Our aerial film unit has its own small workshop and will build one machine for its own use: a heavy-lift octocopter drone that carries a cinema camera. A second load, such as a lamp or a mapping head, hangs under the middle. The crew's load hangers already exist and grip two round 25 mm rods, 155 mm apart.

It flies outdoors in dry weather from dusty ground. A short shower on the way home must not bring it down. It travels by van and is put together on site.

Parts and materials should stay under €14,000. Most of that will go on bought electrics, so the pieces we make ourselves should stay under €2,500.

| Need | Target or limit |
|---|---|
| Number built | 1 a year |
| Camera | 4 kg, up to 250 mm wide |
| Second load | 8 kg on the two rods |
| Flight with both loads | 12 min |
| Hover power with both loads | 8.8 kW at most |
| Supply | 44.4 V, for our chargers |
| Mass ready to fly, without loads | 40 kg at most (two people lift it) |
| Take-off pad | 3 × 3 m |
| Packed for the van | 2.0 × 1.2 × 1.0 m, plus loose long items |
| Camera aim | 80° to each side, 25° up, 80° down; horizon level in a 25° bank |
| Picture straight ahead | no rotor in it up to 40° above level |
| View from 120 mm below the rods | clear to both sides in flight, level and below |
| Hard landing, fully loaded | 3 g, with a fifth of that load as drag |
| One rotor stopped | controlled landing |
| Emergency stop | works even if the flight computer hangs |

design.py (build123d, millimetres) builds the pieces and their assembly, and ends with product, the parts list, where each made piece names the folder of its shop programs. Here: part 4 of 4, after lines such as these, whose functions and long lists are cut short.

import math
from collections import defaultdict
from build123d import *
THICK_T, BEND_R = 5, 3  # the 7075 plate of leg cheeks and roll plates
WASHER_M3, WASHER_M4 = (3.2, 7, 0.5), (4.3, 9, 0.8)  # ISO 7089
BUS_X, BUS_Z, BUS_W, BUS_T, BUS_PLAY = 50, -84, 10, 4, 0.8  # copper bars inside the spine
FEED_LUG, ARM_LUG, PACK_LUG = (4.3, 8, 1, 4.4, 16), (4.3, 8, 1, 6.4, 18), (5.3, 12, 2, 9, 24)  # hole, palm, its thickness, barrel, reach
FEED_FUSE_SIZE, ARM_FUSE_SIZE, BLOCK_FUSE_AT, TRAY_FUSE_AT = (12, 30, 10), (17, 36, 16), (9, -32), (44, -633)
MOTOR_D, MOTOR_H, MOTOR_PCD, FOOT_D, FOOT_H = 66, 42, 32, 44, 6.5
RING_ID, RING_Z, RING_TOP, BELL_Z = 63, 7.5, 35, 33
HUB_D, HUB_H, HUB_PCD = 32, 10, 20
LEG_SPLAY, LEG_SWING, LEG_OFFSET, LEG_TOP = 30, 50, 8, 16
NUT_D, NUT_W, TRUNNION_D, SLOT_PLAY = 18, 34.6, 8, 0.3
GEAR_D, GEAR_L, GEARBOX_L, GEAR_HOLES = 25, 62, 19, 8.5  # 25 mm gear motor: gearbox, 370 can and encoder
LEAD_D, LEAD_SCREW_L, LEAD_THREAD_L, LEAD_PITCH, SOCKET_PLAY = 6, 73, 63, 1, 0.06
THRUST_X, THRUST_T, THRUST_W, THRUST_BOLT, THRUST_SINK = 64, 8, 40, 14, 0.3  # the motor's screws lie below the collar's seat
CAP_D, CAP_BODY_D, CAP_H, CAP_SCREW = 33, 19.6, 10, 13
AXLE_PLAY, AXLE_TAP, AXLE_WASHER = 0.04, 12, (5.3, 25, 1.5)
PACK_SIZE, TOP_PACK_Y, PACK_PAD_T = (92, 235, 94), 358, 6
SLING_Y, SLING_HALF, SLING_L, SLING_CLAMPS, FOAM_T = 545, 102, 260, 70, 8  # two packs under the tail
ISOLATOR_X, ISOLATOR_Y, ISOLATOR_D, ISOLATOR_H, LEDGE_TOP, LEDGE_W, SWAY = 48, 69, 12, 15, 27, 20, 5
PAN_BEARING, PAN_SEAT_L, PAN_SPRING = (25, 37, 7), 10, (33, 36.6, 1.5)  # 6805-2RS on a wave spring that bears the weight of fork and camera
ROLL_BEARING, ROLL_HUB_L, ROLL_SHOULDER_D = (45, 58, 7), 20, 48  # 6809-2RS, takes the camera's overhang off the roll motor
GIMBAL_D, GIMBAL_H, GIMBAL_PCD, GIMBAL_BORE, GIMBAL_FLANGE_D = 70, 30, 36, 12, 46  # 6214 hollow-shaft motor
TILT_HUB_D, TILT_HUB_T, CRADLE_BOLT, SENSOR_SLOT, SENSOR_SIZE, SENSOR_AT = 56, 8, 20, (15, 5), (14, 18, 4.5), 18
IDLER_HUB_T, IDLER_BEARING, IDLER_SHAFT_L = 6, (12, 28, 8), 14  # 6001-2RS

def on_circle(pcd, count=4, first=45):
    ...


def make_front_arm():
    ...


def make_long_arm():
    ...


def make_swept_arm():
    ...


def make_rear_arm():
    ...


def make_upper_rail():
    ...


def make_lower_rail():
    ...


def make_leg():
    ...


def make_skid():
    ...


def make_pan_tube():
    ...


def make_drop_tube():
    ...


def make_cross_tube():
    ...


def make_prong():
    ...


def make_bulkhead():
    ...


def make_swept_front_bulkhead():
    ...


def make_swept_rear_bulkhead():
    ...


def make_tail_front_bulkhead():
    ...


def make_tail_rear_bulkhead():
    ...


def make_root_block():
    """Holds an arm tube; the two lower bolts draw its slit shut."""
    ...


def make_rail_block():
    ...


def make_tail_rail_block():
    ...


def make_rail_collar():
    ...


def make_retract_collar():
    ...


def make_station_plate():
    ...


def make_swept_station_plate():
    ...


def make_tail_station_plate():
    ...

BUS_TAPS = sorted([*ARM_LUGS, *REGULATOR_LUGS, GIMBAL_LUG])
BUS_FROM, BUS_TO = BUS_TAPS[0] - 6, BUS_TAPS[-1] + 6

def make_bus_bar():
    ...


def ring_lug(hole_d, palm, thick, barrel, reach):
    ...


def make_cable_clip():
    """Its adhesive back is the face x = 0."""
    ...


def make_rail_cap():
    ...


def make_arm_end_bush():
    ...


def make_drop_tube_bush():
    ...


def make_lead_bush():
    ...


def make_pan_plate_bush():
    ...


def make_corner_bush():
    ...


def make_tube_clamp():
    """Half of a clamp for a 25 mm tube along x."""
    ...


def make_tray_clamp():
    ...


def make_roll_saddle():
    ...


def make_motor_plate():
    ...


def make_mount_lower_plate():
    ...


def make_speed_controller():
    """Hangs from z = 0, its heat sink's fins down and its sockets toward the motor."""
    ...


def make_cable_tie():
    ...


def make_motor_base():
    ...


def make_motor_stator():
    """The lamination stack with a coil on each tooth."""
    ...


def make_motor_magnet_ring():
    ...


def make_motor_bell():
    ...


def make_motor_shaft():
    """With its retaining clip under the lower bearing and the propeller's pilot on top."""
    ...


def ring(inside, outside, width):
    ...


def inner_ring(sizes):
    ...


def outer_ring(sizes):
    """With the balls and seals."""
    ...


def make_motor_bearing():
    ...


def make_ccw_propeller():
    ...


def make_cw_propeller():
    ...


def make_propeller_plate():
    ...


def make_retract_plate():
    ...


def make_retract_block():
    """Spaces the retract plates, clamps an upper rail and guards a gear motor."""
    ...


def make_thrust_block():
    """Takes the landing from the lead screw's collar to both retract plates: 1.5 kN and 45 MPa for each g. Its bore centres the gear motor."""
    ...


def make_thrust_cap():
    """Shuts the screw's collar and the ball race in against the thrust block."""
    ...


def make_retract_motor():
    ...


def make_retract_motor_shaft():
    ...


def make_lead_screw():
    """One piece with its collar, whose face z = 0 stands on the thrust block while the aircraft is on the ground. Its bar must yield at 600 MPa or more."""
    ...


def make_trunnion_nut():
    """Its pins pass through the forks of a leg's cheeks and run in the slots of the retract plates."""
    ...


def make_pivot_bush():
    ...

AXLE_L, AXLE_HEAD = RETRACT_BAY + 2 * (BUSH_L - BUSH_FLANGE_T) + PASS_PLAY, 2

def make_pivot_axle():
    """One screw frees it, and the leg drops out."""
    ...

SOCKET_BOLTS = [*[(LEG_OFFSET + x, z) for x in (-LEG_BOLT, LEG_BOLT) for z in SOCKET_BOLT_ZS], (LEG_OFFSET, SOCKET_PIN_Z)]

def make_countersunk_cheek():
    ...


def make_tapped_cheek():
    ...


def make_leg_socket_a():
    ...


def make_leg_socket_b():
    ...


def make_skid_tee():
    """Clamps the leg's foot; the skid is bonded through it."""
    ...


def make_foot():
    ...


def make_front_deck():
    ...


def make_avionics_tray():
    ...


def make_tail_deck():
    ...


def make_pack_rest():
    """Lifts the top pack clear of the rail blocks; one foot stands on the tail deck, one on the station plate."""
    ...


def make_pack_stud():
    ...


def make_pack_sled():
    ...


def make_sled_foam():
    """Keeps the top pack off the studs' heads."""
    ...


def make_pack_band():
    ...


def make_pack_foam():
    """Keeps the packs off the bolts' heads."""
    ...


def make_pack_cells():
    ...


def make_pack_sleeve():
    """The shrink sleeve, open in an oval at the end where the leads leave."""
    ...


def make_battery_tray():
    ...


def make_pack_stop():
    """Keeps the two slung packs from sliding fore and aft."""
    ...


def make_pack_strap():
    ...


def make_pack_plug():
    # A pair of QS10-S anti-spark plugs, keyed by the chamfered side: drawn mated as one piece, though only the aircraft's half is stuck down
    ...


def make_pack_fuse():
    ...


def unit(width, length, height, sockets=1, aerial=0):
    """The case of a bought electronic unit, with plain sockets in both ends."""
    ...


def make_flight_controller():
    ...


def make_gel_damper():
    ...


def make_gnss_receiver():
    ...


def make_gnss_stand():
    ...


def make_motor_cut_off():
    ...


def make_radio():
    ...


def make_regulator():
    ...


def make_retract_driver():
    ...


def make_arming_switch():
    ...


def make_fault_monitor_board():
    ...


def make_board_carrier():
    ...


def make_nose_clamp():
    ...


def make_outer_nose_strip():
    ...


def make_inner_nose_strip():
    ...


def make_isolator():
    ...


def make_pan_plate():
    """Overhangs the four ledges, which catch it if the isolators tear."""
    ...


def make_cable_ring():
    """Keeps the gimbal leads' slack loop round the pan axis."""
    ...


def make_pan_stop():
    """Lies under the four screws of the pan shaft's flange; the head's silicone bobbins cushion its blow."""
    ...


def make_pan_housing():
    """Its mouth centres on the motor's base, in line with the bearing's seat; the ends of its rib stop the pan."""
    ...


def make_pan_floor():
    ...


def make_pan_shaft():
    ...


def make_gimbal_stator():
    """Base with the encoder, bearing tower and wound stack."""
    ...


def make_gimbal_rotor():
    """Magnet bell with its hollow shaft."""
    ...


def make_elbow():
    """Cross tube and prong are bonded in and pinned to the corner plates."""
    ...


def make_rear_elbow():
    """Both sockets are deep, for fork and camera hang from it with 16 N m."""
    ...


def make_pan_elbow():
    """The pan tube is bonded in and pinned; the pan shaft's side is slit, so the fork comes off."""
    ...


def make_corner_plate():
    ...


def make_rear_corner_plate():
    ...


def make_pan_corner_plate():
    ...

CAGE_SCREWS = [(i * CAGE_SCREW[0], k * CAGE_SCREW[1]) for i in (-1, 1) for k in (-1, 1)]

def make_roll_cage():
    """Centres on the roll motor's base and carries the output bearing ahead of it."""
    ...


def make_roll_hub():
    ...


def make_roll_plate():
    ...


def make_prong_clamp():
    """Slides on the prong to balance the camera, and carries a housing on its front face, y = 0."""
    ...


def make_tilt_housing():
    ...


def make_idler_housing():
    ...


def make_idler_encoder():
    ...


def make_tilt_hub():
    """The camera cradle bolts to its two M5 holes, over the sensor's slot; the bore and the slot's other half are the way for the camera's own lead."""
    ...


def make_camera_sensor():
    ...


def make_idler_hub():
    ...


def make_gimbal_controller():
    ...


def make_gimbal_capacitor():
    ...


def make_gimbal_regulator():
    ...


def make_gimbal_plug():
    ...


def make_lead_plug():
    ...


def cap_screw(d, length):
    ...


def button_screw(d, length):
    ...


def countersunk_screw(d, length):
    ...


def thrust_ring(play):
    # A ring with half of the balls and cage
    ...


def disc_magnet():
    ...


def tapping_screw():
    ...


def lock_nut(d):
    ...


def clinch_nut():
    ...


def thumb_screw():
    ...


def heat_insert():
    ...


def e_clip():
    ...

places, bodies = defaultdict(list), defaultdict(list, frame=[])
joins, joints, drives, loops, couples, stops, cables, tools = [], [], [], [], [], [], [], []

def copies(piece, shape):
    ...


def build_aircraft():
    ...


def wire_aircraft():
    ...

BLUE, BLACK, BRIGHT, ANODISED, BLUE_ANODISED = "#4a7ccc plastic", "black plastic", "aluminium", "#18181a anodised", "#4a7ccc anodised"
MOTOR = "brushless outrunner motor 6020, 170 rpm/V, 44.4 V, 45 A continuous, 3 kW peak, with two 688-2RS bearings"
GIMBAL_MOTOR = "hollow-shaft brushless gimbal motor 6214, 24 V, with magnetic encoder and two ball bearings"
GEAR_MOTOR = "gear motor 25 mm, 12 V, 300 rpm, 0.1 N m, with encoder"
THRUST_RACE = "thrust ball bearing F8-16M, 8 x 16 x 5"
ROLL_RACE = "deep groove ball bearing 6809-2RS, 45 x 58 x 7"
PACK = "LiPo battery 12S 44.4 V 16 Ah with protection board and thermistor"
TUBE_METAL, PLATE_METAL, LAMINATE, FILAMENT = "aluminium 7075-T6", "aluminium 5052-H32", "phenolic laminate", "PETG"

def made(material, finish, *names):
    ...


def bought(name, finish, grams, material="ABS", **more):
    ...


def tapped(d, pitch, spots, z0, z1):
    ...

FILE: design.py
def piece_list():
    pieces = {
        **made(TUBE_METAL, ANODISED, "Front arm", "Long arm", "Swept arm", "Rear arm", "Upper rail", "Lower rail", "Leg", "Skid", "Pan tube", "Drop tube", "Cross tube", "Prong"),
        **made(PLATE_METAL, BRIGHT, "Bulkhead", "Swept front bulkhead", "Swept rear bulkhead", "Tail front bulkhead", "Tail rear bulkhead", "Retract plate", "Inner nose strip", "Outer nose strip"),
        **made(PLATE_METAL, ANODISED, "Propeller plate", "Pan plate", "Pan stop", "Corner plate", "Rear corner plate", "Pan corner plate", "Pack sled"),
        **made(TUBE_METAL, ANODISED, "Motor plate", "Roll plate"),
        **made(TUBE_METAL, BLUE_ANODISED, "Countersunk cheek", "Tapped cheek"),
        **made(LAMINATE, "#26231f plastic", "Station plate", "Swept station plate", "Tail station plate", "Front deck", "Tail deck", "Avionics tray", "Battery tray", "Mount lower plate", "Pan floor"),
        **made(FILAMENT, BLUE, "Root block", "Rail block", "Tail rail block", "Rail collar", "Retract collar", "Rail cap", "Retract block", "Leg socket A", "Leg socket B",
               "Skid tee", "Foot", "Cable ring", "Pan housing", "Elbow", "Rear elbow", "Pan elbow", "Prong clamp", "Idler housing"),
        **made("ASA", BLUE, "Tube clamp"),
        **made(FILAMENT, BLACK, "Arm end bush", "Drop tube bush", "Lead bush", "Pan plate bush", "Corner bush", "Roll saddle", "Pack rest", "Pack stop", "GNSS stand", "Board carrier",
               "Nose clamp", "Tray clamp", "Tilt housing"),
        **made("aluminium 6061-T6", ANODISED, "Pan shaft", "Roll cage", "Roll hub", "Tilt hub", "Idler hub", "Pack stud"),
        **made("aluminium 6061-T6", BLUE_ANODISED, "Pivot axle", "Thrust block", "Thrust cap"),
        **made("stainless steel 420 hardened and tempered", "steel", "Lead screw"),
        **made("acetal (POM)", BLACK, "Pivot bush"),
        **made("brass C360", "brass", "Trunnion nut"),
        **made("copper", "black paint", "Bus bar"),
        **made("FR4", "green", "Fault monitor board"),
        "Motor base": bought(MOTOR, ANODISED, 45, "aluminium 6061-T6", threads=tapped(4, 0.7, on_circle(MOTOR_PCD), 0, FOOT_H)),
        "Motor stator": bought(MOTOR, "copper", 295, "electrical steel M270-35A"),
        "Motor bearing": bought(MOTOR, "steel", 4, "bearing steel 100Cr6"),
        "Motor magnet ring": bought(MOTOR, ANODISED, 107, "mild steel S235"),
        "Motor bell": bought(MOTOR, BRIGHT, 33, "aluminium 6061-T6", threads=tapped(3, 0.5, on_circle(HUB_PCD), MOTOR_H, BELL_Z)),
        "Motor shaft": bought(MOTOR, "steel", 18, "stainless steel 420"),
        "CW propeller": bought("carbon propeller 23 x 10 inch, clockwise", "#2b2b29 plastic", 75, "carbon fibre"),
        "CCW propeller": bought("carbon propeller 23 x 10 inch, anticlockwise", "#2b2b29 plastic", 75, "carbon fibre"),
        "Speed controller": bought("open-frame brushless speed controller 12S 80 A with telemetry, coated, with heat sink and capacitors", ANODISED, 45, "aluminium 6061-T6"),
        "Cable tie": bought("cable tie 4.8 x 200", "grey plastic", 1, "PA6", flexible=True),
        "Feed lug": bought("insulated crimp ring lug M4, 0.5 to 1 mm2", "tin", 1, "copper"),
        "Arm lug": bought("insulated crimp ring lug M4, 12 to 10 AWG", "tin", 2, "copper"),
        "Pack lug": bought("crimp tube lug M5, 6 AWG", "tin", 7, "copper"),
        "Feed fuse": bought("MINI blade fuse 5 A 58 V in sealed holder", BLACK, 6, "PA6"),
        "Arm fuse": bought("JCASE fuse 60 A 58 V in sealed holder", BLACK, 16, "PA6"),
        "Retract motor": bought(GEAR_MOTOR, "steel", 95, "mild steel S235", threads=tapped(3, 0.5, [(-GEAR_HOLES, 0), (GEAR_HOLES, 0)], 0, -6)),
        "Retract motor shaft": bought(GEAR_MOTOR, "steel", 2, "steel C45"),
        "Gimbal motor stator": bought(GIMBAL_MOTOR, ANODISED, 210, "aluminium 6061-T6", threads=tapped(3, 0.5, on_circle(GIMBAL_PCD), 0, 7)),
        "Gimbal motor rotor": bought(GIMBAL_MOTOR, ANODISED, 110, "aluminium 6061-T6", threads=tapped(3, 0.5, on_circle(GIMBAL_PCD), GIMBAL_H, GIMBAL_H - 6.5)),
        "Gimbal isolator": bought("silicone bobbin mount 12 x 15, M3 both ends", "grey rubber", 4, "silicone", threads=tapped(3, 0.5, [(0, 0)], 0, 6) + tapped(3, 0.5, [(0, 0)], ISOLATOR_H, ISOLATOR_H - 6)),
        "Idler encoder": bought("magnetic encoder 14 bit, 5 V, cartridge", BLUE, 10),
        "Camera sensor": bought("inertial sensor module 5 V, potted", BLACK, 2),
        "Pan wave spring": bought("wave spring washer 33 x 36.6, free height 3, 70 N at 1.5", "steel", 1, "spring steel"),
        "Gimbal controller": bought("three-axis gimbal controller 24 V 5 A with frame sensor, camera sensor input and encoder inputs", BLACK, 30),
        "Gimbal capacitor": bought("electrolytic capacitor 2200 uF 35 V", "grey plastic", 8, "aluminium 6061-T6"),
        "Gimbal regulator": bought("DC converter 60 V to 24 V 5 A with fuse", "#6f97d8 plastic", 40),
        "Gimbal plug": bought("keyed connector pair, 6 way", "#ece4d0 plastic", 10, "PA6"),
        "Lead plug": bought("keyed connector pair, 4 way", "white plastic", 2, "PA6"),
        "Battery sleeve": bought(PACK, "#4cb85a plastic", 120, "PVC"),
        "Battery cells": bought(PACK, "white plastic", 4000),
        "Pack band": bought("clear filament tape 19 wide, three turns", "clear", 4, "PET", flexible=True),
        "Sled foam": bought(f"self-adhesive foam pad {PACK_PAD_T} mm", "black rubber", 8, "foam"),
        "Pack foam": bought(f"self-adhesive foam pad {FOAM_T} mm", "black rubber", 25, "foam"),
        "Pack strap": bought("battery strap 25 x 900 with ring, hook and loop", BLACK, 22, "fabric", flexible=True),
        "Pack plug": bought("QS10-S anti-spark connector pair, 180 A", "#e0c020 plastic", 60, "PA6"),
        "Pack fuse": bought("MIDI fuse 150 A 58 V in covered holder", BLACK, 35, "PA6"),
        "Cable clip": bought("self-adhesive cable clip 16 x 13", BLACK, 1, "PA6"),
        "Thrust bearing shaft ring": bought(THRUST_RACE, "steel", 2.5, "bearing steel 100Cr6"),
        "Thrust bearing housing ring": bought(THRUST_RACE, "steel", 2.5, "bearing steel 100Cr6"),
        "Thumb screw M4x10, nylon patch": bought("knurled thumb screw DIN 464 M4x10", "steel", 8, "stainless steel 304", threads=[{"male": True, "d": 4, "pitch": 0.7, "from": [0, 0, 0], "to": [0, 0, -10]}]),
        "Roll bearing outer": bought(ROLL_RACE, "steel", 26, "bearing steel 100Cr6"),
        "Roll bearing inner": bought(ROLL_RACE, "steel", 14, "bearing steel 100Cr6"),
        "Axle washer": bought("penny washer 5.3 x 25 x 1.5", "steel", 5.5, "stainless steel 304"),
        "Flight controller": bought("flight controller 5 V with two supply inputs, three inertial sensors and barometer", BLACK, 70),
        "Gel damper": bought("self-adhesive gel damper 12 x 8", "grey rubber", 1, "silicone"),
        "GNSS receiver": bought("GNSS receiver 5 V with moving-base heading", BLACK, 30),
        "Radio receiver": bought("radio receiver 2.4 GHz 5 V", BLACK, 18),
        "Telemetry radio": bought("telemetry radio 915 MHz 5 V", BLACK, 25),
        "Regulator": bought("DC converter 60 V to 5.3 V 3 A and 12 V 3 A with fuse and fused sense output", ANODISED, 35, "aluminium 6061-T6"),
        "Motor cut-off": bought("flight termination switch 5 V for eight motor signals, with two diode-joined supply inputs, stop input and its own 868 MHz receiver", BLACK, 25),
        "Retract driver": bought("dual motor driver 12 V 2 A with encoder inputs", BLACK, 20),
        "Arming switch": bought("arming and stop button 5 V", "#c9a24a plastic", 5),
        "Pan bearing outer": {"bought": "BEARING 6805"},
        "Pan bearing inner": {"bought": "BEARING 6805"},
        "Idler bearing outer": {"bought": "BEARING 6001"},
        "Idler bearing inner": {"bought": "BEARING 6001"},
        "Idler clip": {"bought": "DIN6799 10"},
        "Encoder magnet": {"bought": "MAGNET 6x3"},
        "Clinch nut M4": {"bought": "CLINCH M4"},
        "Insert M3": {"bought": "INSERT M3x6"},
        "Tapping screw": {"bought": "TAPPING 2.9x9.5"},
        "Lock nut M3": {"bought": "ISO10511 M3"},
        "Lock nut M4": {"bought": "ISO10511 M4"},
        "Lock nut M5": {"bought": "ISO7040 M5"},
        **{f"Stud screw M4x{length}": {"bought": f"ISO10642 M4x{length}"} for length in (25, 40)},
        **{f"Bolt M4x{length}": {"bought": f"ISO4762 M4x{length}", "finish": "blackened steel"} for length in (50, 60, 70)},
        "Housing screw M3x20, nylon patch": {"bought": "ISO4762 M3x20", "finish": "blackened steel"},
        "Propeller screw M3x20, thread lock": {"bought": "ISO4762 M3x20", "finish": "blackened steel"},
        "Clamp bolt M3x45": {"bought": "ISO4762 M3x45", "finish": "blackened steel"},
        "Prong bolt M3x40": {"bought": "ISO4762 M3x40", "finish": "blackened steel"},
        "Bolt M3x30": {"bought": "ISO4762 M3x30", "finish": "blackened steel"},
        "Hub screw M3x30, thread lock": {"bought": "ISO4762 M3x30", "finish": "blackened steel"},
        "Washer M3": {"bought": "ISO7089 M3"},
        "Washer M4": {"bought": "ISO7089 M4"},
        "Cheek screw M4x45, nylon patch": {"bought": "ISO10642 M4x45"},
        "Axle screw M5x12, nylon patch": {"bought": "ISO7380 M5x12"},
        "Screw M3x10, nylon patch": {"bought": "ISO7380 M3x10"},
        "Hub screw M3x14, thread lock": {"bought": "ISO10642 M3x14"},
        "Gear motor screw M3x12, thread lock": {"bought": "ISO10642 M3x12"},
        "Screw M3x8, nylon patch": {"bought": "ISO7380 M3x8"},
        "Motor screw M4x10, thread lock": {"bought": "ISO7380 M4x10"},
        "Terminal screw M4x6, nylon patch": {"bought": "ISO7380 M4x6"},
        "Terminal bolt M5x16": {"bought": "ISO7380 M5x16"},
    }
    pieces["Bus bar"]["threads"] = tapped(4, 0.7, [(0, y - BUS_FROM) for y in BUS_TAPS], 0, BUS_T)
    pieces["Tapped cheek"]["threads"] = tapped(4, 0.7, SOCKET_BOLTS, 0, THICK_T)
    pieces["Pivot axle"]["threads"] = tapped(5, 0.8, [(0, 0)], AXLE_L, AXLE_L - AXLE_TAP)
    pieces["Trunnion nut"]["threads"] = [{"male": False, "d": 6, "pitch": LEAD_PITCH, "from": [-NUT_D / 2, 0, 0], "to": [NUT_D / 2, 0, 0]}]
    pieces["Lead screw"]["threads"] = [{"male": True, "d": LEAD_D, "pitch": LEAD_PITCH, "from": [0, 0, LEAD_SCREW_L - LEAD_THREAD_L], "to": [0, 0, LEAD_SCREW_L]}]
    pieces["Thrust block"]["threads"] = [{"male": False, "d": 3, "pitch": 0.5, "from": [THRUST_T, y, 0], "to": [0, y, 0]} for y in (-CAP_SCREW, CAP_SCREW)]
    pieces["Roll cage"]["threads"] = tapped(3, 0.5, CAGE_SCREWS, 0, THICK_T)
    pieces["Tilt hub"]["threads"] = tapped(5, 0.8, [(-CRADLE_BOLT, 0), (CRADLE_BOLT, 0)], TILT_HUB_T, 0)
    return pieces


if __name__ == "__main__":
    order = build_aircraft()
    wire_aircraft()

    assembly = Compound(children=[
        *copies("Front arm", make_front_arm()),  # Front arm
        *copies("Long arm", make_long_arm()),  # Long arm
        *copies("Swept arm", make_swept_arm()),  # Swept arm
        *copies("Rear arm", make_rear_arm()),  # Rear arm
        *copies("Upper rail", make_upper_rail()),  # Upper rail
        *copies("Lower rail", make_lower_rail()),  # Lower rail
        *copies("Leg", make_leg()),  # Leg
        *copies("Skid", make_skid()),  # Skid
        *copies("Pan tube", make_pan_tube()),  # Pan tube
        *copies("Drop tube", make_drop_tube()),  # Drop tube
        *copies("Cross tube", make_cross_tube()),  # Cross tube
        *copies("Prong", make_prong()),  # Prong
        *copies("Bulkhead", make_bulkhead()),  # Bulkhead
        *copies("Swept front bulkhead", make_swept_front_bulkhead()),  # Swept front bulkhead
        *copies("Swept rear bulkhead", make_swept_rear_bulkhead()),  # Swept rear bulkhead
        *copies("Tail front bulkhead", make_tail_front_bulkhead()),  # Tail front bulkhead
        *copies("Tail rear bulkhead", make_tail_rear_bulkhead()),  # Tail rear bulkhead
        *copies("Retract plate", make_retract_plate()),  # Retract plate
        *copies("Inner nose strip", make_inner_nose_strip()),  # Inner nose strip
        *copies("Outer nose strip", make_outer_nose_strip()),  # Outer nose strip
        *copies("Motor plate", make_motor_plate()),  # Motor plate
        *copies("Propeller plate", make_propeller_plate()),  # Propeller plate
        *copies("Pan plate", make_pan_plate()),  # Pan plate
        *copies("Pan stop", make_pan_stop()),  # Pan stop
        *copies("Roll plate", make_roll_plate()),  # Roll plate
        *copies("Countersunk cheek", make_countersunk_cheek()),  # Countersunk cheek
        *copies("Tapped cheek", make_tapped_cheek()),  # Tapped cheek
        *copies("Station plate", make_station_plate()),  # Station plate
        *copies("Swept station plate", make_swept_station_plate()),  # Swept station plate
        *copies("Tail station plate", make_tail_station_plate()),  # Tail station plate
        *copies("Front deck", make_front_deck()),  # Front deck
        *copies("Tail deck", make_tail_deck()),  # Tail deck
        *copies("Avionics tray", make_avionics_tray()),  # Avionics tray
        *copies("Battery tray", make_battery_tray()),  # Battery tray
        *copies("Mount lower plate", make_mount_lower_plate()),  # Mount lower plate
        *copies("Pan floor", make_pan_floor()),  # Pan floor
        *copies("Corner plate", make_corner_plate()),  # Corner plate
        *copies("Rear corner plate", make_rear_corner_plate()),  # Rear corner plate
        *copies("Pan corner plate", make_pan_corner_plate()),  # Pan corner plate
        *copies("Pack sled", make_pack_sled()),  # Pack sled
        *copies("Root block", make_root_block()),  # Root block
        *copies("Rail block", make_rail_block()),  # Rail block
        *copies("Tail rail block", make_tail_rail_block()),  # Tail rail block
        *copies("Rail collar", make_rail_collar()),  # Rail collar
        *copies("Retract collar", make_retract_collar()),  # Retract collar
        *copies("Rail cap", make_rail_cap()),  # Rail cap
        *copies("Tube clamp", make_tube_clamp()),  # Tube clamp
        *copies("Retract block", make_retract_block()),  # Retract block
        *copies("Thrust block", make_thrust_block()),  # Thrust block
        *copies("Thrust cap", make_thrust_cap()),  # Thrust cap
        *copies("Leg socket A", make_leg_socket_a()),  # Leg socket A
        *copies("Leg socket B", make_leg_socket_b()),  # Leg socket B
        *copies("Skid tee", make_skid_tee()),  # Skid tee
        *copies("Foot", make_foot()),  # Foot
        *copies("Cable ring", make_cable_ring()),  # Cable ring
        *copies("Pan housing", make_pan_housing()),  # Pan housing
        *copies("Elbow", make_elbow()),  # Elbow
        *copies("Rear elbow", make_rear_elbow()),  # Rear elbow
        *copies("Pan elbow", make_pan_elbow()),  # Pan elbow
        *copies("Prong clamp", make_prong_clamp()),  # Prong clamp
        *copies("Idler housing", make_idler_housing()),  # Idler housing
        *copies("Arm end bush", make_arm_end_bush()),  # Arm end bush
        *copies("Drop tube bush", make_drop_tube_bush()),  # Drop tube bush
        *copies("Lead bush", make_lead_bush()),  # Lead bush
        *copies("Pan plate bush", make_pan_plate_bush()),  # Pan plate bush
        *copies("Corner bush", make_corner_bush()),  # Corner bush
        *copies("Roll saddle", make_roll_saddle()),  # Roll saddle
        *copies("Pack rest", make_pack_rest()),  # Pack rest
        *copies("Pack stud", make_pack_stud()),  # Pack stud
        *copies("Pack stop", make_pack_stop()),  # Pack stop
        *copies("GNSS stand", make_gnss_stand()),  # GNSS stand
        *copies("Board carrier", make_board_carrier()),  # Board carrier
        *copies("Nose clamp", make_nose_clamp()),  # Nose clamp
        *copies("Tray clamp", make_tray_clamp()),  # Tray clamp
        *copies("Tilt housing", make_tilt_housing()),  # Tilt housing
        *copies("Pan shaft", make_pan_shaft()),  # Pan shaft
        *copies("Roll cage", make_roll_cage()),  # Roll cage
        *copies("Roll hub", make_roll_hub()),  # Roll hub
        *copies("Tilt hub", make_tilt_hub()),  # Tilt hub
        *copies("Idler hub", make_idler_hub()),  # Idler hub
        *copies("Pivot axle", make_pivot_axle()),  # Pivot axle
        *copies("Pivot bush", make_pivot_bush()),  # Pivot bush
        *copies("Trunnion nut", make_trunnion_nut()),  # Trunnion nut
        *copies("Lead screw", make_lead_screw()),  # Lead screw
        *copies("Bus bar", make_bus_bar()),  # Bus bar
        *copies("Fault monitor board", make_fault_monitor_board()),  # Fault monitor board
        *copies("Motor base", make_motor_base()),  # Motor base
        *copies("Motor stator", make_motor_stator()),  # Motor stator
        *copies("Motor bearing", make_motor_bearing()),  # Motor bearing
        *copies("Motor magnet ring", make_motor_magnet_ring()),  # Motor magnet ring
        *copies("Motor bell", make_motor_bell()),  # Motor bell
        *copies("Motor shaft", make_motor_shaft()),  # Motor shaft
        *copies("CW propeller", make_cw_propeller()),  # CW propeller
        *copies("CCW propeller", make_ccw_propeller()),  # CCW propeller
        *copies("Speed controller", make_speed_controller()),  # Speed controller
        *copies("Cable tie", make_cable_tie()),  # Cable tie
        *copies("Feed lug", ring_lug(*FEED_LUG)),  # Feed lug
        *copies("Arm lug", ring_lug(*ARM_LUG)),  # Arm lug
        *copies("Pack lug", ring_lug(*PACK_LUG)),  # Pack lug
        *copies("Feed fuse", unit(*FEED_FUSE_SIZE)),  # Feed fuse
        *copies("Arm fuse", unit(*ARM_FUSE_SIZE)),  # Arm fuse
        *copies("Retract motor", make_retract_motor()),  # Retract motor
        *copies("Retract motor shaft", make_retract_motor_shaft()),  # Retract motor shaft
        *copies("Gimbal motor stator", make_gimbal_stator()),  # Gimbal motor stator
        *copies("Gimbal motor rotor", make_gimbal_rotor()),  # Gimbal motor rotor
        *copies("Gimbal isolator", make_isolator()),  # Gimbal isolator
        *copies("Idler encoder", make_idler_encoder()),  # Idler encoder
        *copies("Camera sensor", make_camera_sensor()),  # Camera sensor
        *copies("Pan wave spring", ring(*PAN_SPRING)),  # Pan wave spring
        *copies("Gimbal controller", make_gimbal_controller()),  # Gimbal controller
        *copies("Gimbal capacitor", make_gimbal_capacitor()),  # Gimbal capacitor
        *copies("Gimbal regulator", make_gimbal_regulator()),  # Gimbal regulator
        *copies("Gimbal plug", make_gimbal_plug()),  # Gimbal plug
        *copies("Lead plug", make_lead_plug()),  # Lead plug
        *copies("Battery sleeve", make_pack_sleeve()),  # Battery sleeve
        *copies("Battery cells", make_pack_cells()),  # Battery cells
        *copies("Pack band", make_pack_band()),  # Pack band
        *copies("Sled foam", make_sled_foam()),  # Sled foam
        *copies("Pack foam", make_pack_foam()),  # Pack foam
        *copies("Pack strap", make_pack_strap()),  # Pack strap
        *copies("Pack plug", make_pack_plug()),  # Pack plug
        *copies("Pack fuse", make_pack_fuse()),  # Pack fuse
        *copies("Cable clip", make_cable_clip()),  # Cable clip
        *copies("Thrust bearing shaft ring", thrust_ring(0.02)),  # Thrust bearing shaft ring
        *copies("Thrust bearing housing ring", thrust_ring(0.2)),  # Thrust bearing housing ring
        *copies("Thumb screw M4x10, nylon patch", thumb_screw()),  # Thumb screw M4x10, nylon patch
        *copies("Axle washer", ring(*AXLE_WASHER)),  # Axle washer
        *copies("Flight controller", make_flight_controller()),  # Flight controller
        *copies("Gel damper", make_gel_damper()),  # Gel damper
        *copies("GNSS receiver", make_gnss_receiver()),  # GNSS receiver
        *copies("Radio receiver", make_radio()),  # Radio receiver
        *copies("Telemetry radio", make_radio()),  # Telemetry radio
        *copies("Regulator", make_regulator()),  # Regulator
        *copies("Motor cut-off", make_motor_cut_off()),  # Motor cut-off
        *copies("Retract driver", make_retract_driver()),  # Retract driver
        *copies("Arming switch", make_arming_switch()),  # Arming switch
        *copies("Pan bearing outer", outer_ring(PAN_BEARING)),  # Pan bearing outer
        *copies("Pan bearing inner", inner_ring(PAN_BEARING)),  # Pan bearing inner
        *copies("Roll bearing outer", outer_ring(ROLL_BEARING)),  # Roll bearing outer
        *copies("Roll bearing inner", inner_ring(ROLL_BEARING)),  # Roll bearing inner
        *copies("Idler bearing outer", outer_ring(IDLER_BEARING)),  # Idler bearing outer
        *copies("Idler bearing inner", inner_ring(IDLER_BEARING)),  # Idler bearing inner
        *copies("Idler clip", e_clip()),  # Idler clip
        *copies("Encoder magnet", disc_magnet()),  # Encoder magnet
        *copies("Clinch nut M4", clinch_nut()),  # Clinch nut M4
        *copies("Insert M3", heat_insert()),  # Insert M3
        *copies("Tapping screw", tapping_screw()),  # Tapping screw
        *copies("Lock nut M3", lock_nut(3)),  # Lock nut M3
        *copies("Lock nut M4", lock_nut(4)),  # Lock nut M4
        *copies("Lock nut M5", lock_nut(5)),  # Lock nut M5
        *copies("Stud screw M4x25", countersunk_screw(4, 25)),  # Stud screw M4x25
        *copies("Stud screw M4x40", countersunk_screw(4, 40)),  # Stud screw M4x40
        *copies("Bolt M4x50", cap_screw(4, 50)),  # Bolt M4x50
        *copies("Bolt M4x60", cap_screw(4, 60)),  # Bolt M4x60
        *copies("Bolt M4x70", cap_screw(4, 70)),  # Bolt M4x70
        *copies("Housing screw M3x20, nylon patch", cap_screw(3, 20)),  # Housing screw M3x20, nylon patch
        *copies("Propeller screw M3x20, thread lock", cap_screw(3, 20)),  # Propeller screw M3x20, thread lock
        *copies("Clamp bolt M3x45", cap_screw(3, 45)),  # Clamp bolt M3x45
        *copies("Prong bolt M3x40", cap_screw(3, 40)),  # Prong bolt M3x40
        *copies("Bolt M3x30", cap_screw(3, 30)),  # Bolt M3x30
        *copies("Hub screw M3x30, thread lock", cap_screw(3, 30)),  # Hub screw M3x30, thread lock
        *copies("Washer M3", ring(*WASHER_M3)),  # Washer M3
        *copies("Washer M4", ring(*WASHER_M4)),  # Washer M4
        *copies("Cheek screw M4x45, nylon patch", countersunk_screw(4, 45)),  # Cheek screw M4x45, nylon patch
        *copies("Axle screw M5x12, nylon patch", button_screw(5, 12)),  # Axle screw M5x12, nylon patch
        *copies("Screw M3x10, nylon patch", button_screw(3, 10)),  # Screw M3x10, nylon patch
        *copies("Hub screw M3x14, thread lock", countersunk_screw(3, 14)),  # Hub screw M3x14, thread lock
        *copies("Gear motor screw M3x12, thread lock", countersunk_screw(3, 12)),  # Gear motor screw M3x12, thread lock
        *copies("Screw M3x8, nylon patch", button_screw(3, 8)),  # Screw M3x8, nylon patch
        *copies("Motor screw M4x10, thread lock", button_screw(4, 10)),  # Motor screw M4x10, thread lock
        *copies("Terminal screw M4x6, nylon patch", button_screw(4, 6)),  # Terminal screw M4x6, nylon patch
        *copies("Terminal bolt M5x16", button_screw(5, 16)),  # Terminal bolt M5x16
    ])

    product = {
        "name": "Heavy-lift camera octocopter drone",
        "yearly": 1,
        "pieces": piece_list(),
        "bodies": dict(bodies),
        "joins": joins,
        "joints": joints,
        "loops": loops,
        "couples": couples,
        "stops": stops,
        "drives": drives,
        "tools": tools,
        "balances": True,  # in flight; on the ground it stands on its four feet
        # 44.4 V: three 16 Ah packs, each by 6 AWG leads through its 180 A anti-spark plug (the disconnect) and its 150 A fuse to the two 40 mm2 bus bars, whose terminals are
        #   lacquered; 130 A in hover, 200 A with the full payload, 470 A at full throttle for seconds. Each rotor motor: its 80 A speed controller, fed by a 12 AWG pair from
        #   lugs of its own through a 60 A fuse at the bus; three phase leads; a signal and telemetry lead from the motor cut-off.
        # 5.3 V, 3 A, twice: two regulators, each with its own lugs and a 5 A fuse at the bus, joined by diodes on the varnished fault monitor (J1, J2), which watches both and the
        #   left one's bus sense (J3) and feeds the flight controller (J4); the right one also feeds the controller's second input directly. Two GNSS receivers 670 mm apart give
        #   the heading, as a compass would swing beside the bus bars. They, the radio receiver and the telemetry radio have one lead each to the flight controller.
        # Stop: all eight motor signals pass through the motor cut-off, which has a feed from each regulator. Its own radio link or the stop button opens it, whatever the
        #   flight controller does; the button only makes ready, and the rotors are armed by radio from outside their ring.
        # 12 V, 3 A: the right regulator feeds the retract driver, which holds each gear motor to 1.5 A; a motor lead and an encoder lead go to each gear motor.
        # 24 V, 5 A: the nose regulator, with its own lugs and a 5 A fuse at the bus, feeds the gimbal controller; a three-core lead and an encoder lead go to each of the pan,
        #   roll and tilt motors, one lead to the idler's encoder, and one through all three hollow shafts to the camera sensor in the tilt hub.
        "cables": cables,
        # The stations' bolts, and those across slits and clamp halves, are put in loose and drawn tight once their tubes are in
        "order": order,
        "show": [
            {"move": {name: 720 for name in bodies if "rotor" in name}, "seconds": 1.5, "steady": True},
            {"move": {**{name: 1620 for name in bodies if "rotor" in name}, "left retract": LEG_SWING, "right retract": LEG_SWING}, "seconds": 1.5, "steady": True},
            {"move": {**{name: 2520 for name in bodies if "rotor" in name}, "pan": 60, "roll": 20, "tilt": -70}, "seconds": 1.5, "steady": True},
            {"move": {**{name: 3420 for name in bodies if "rotor" in name}, "pan": -45, "roll": -20, "tilt": 20}, "seconds": 1.5, "steady": True},
            {"move": {**{name: 4320 for name in bodies if "rotor" in name}, "pan": 0, "roll": 0, "tilt": 0, "left retract": 0, "right retract": 0}, "seconds": 1.5, "steady": True},
        ],
        "spec": {"grams": 32000, "volts": 44.4, "watts": 8800, "run_hours": 0.2, "use": "outdoor"},
    }
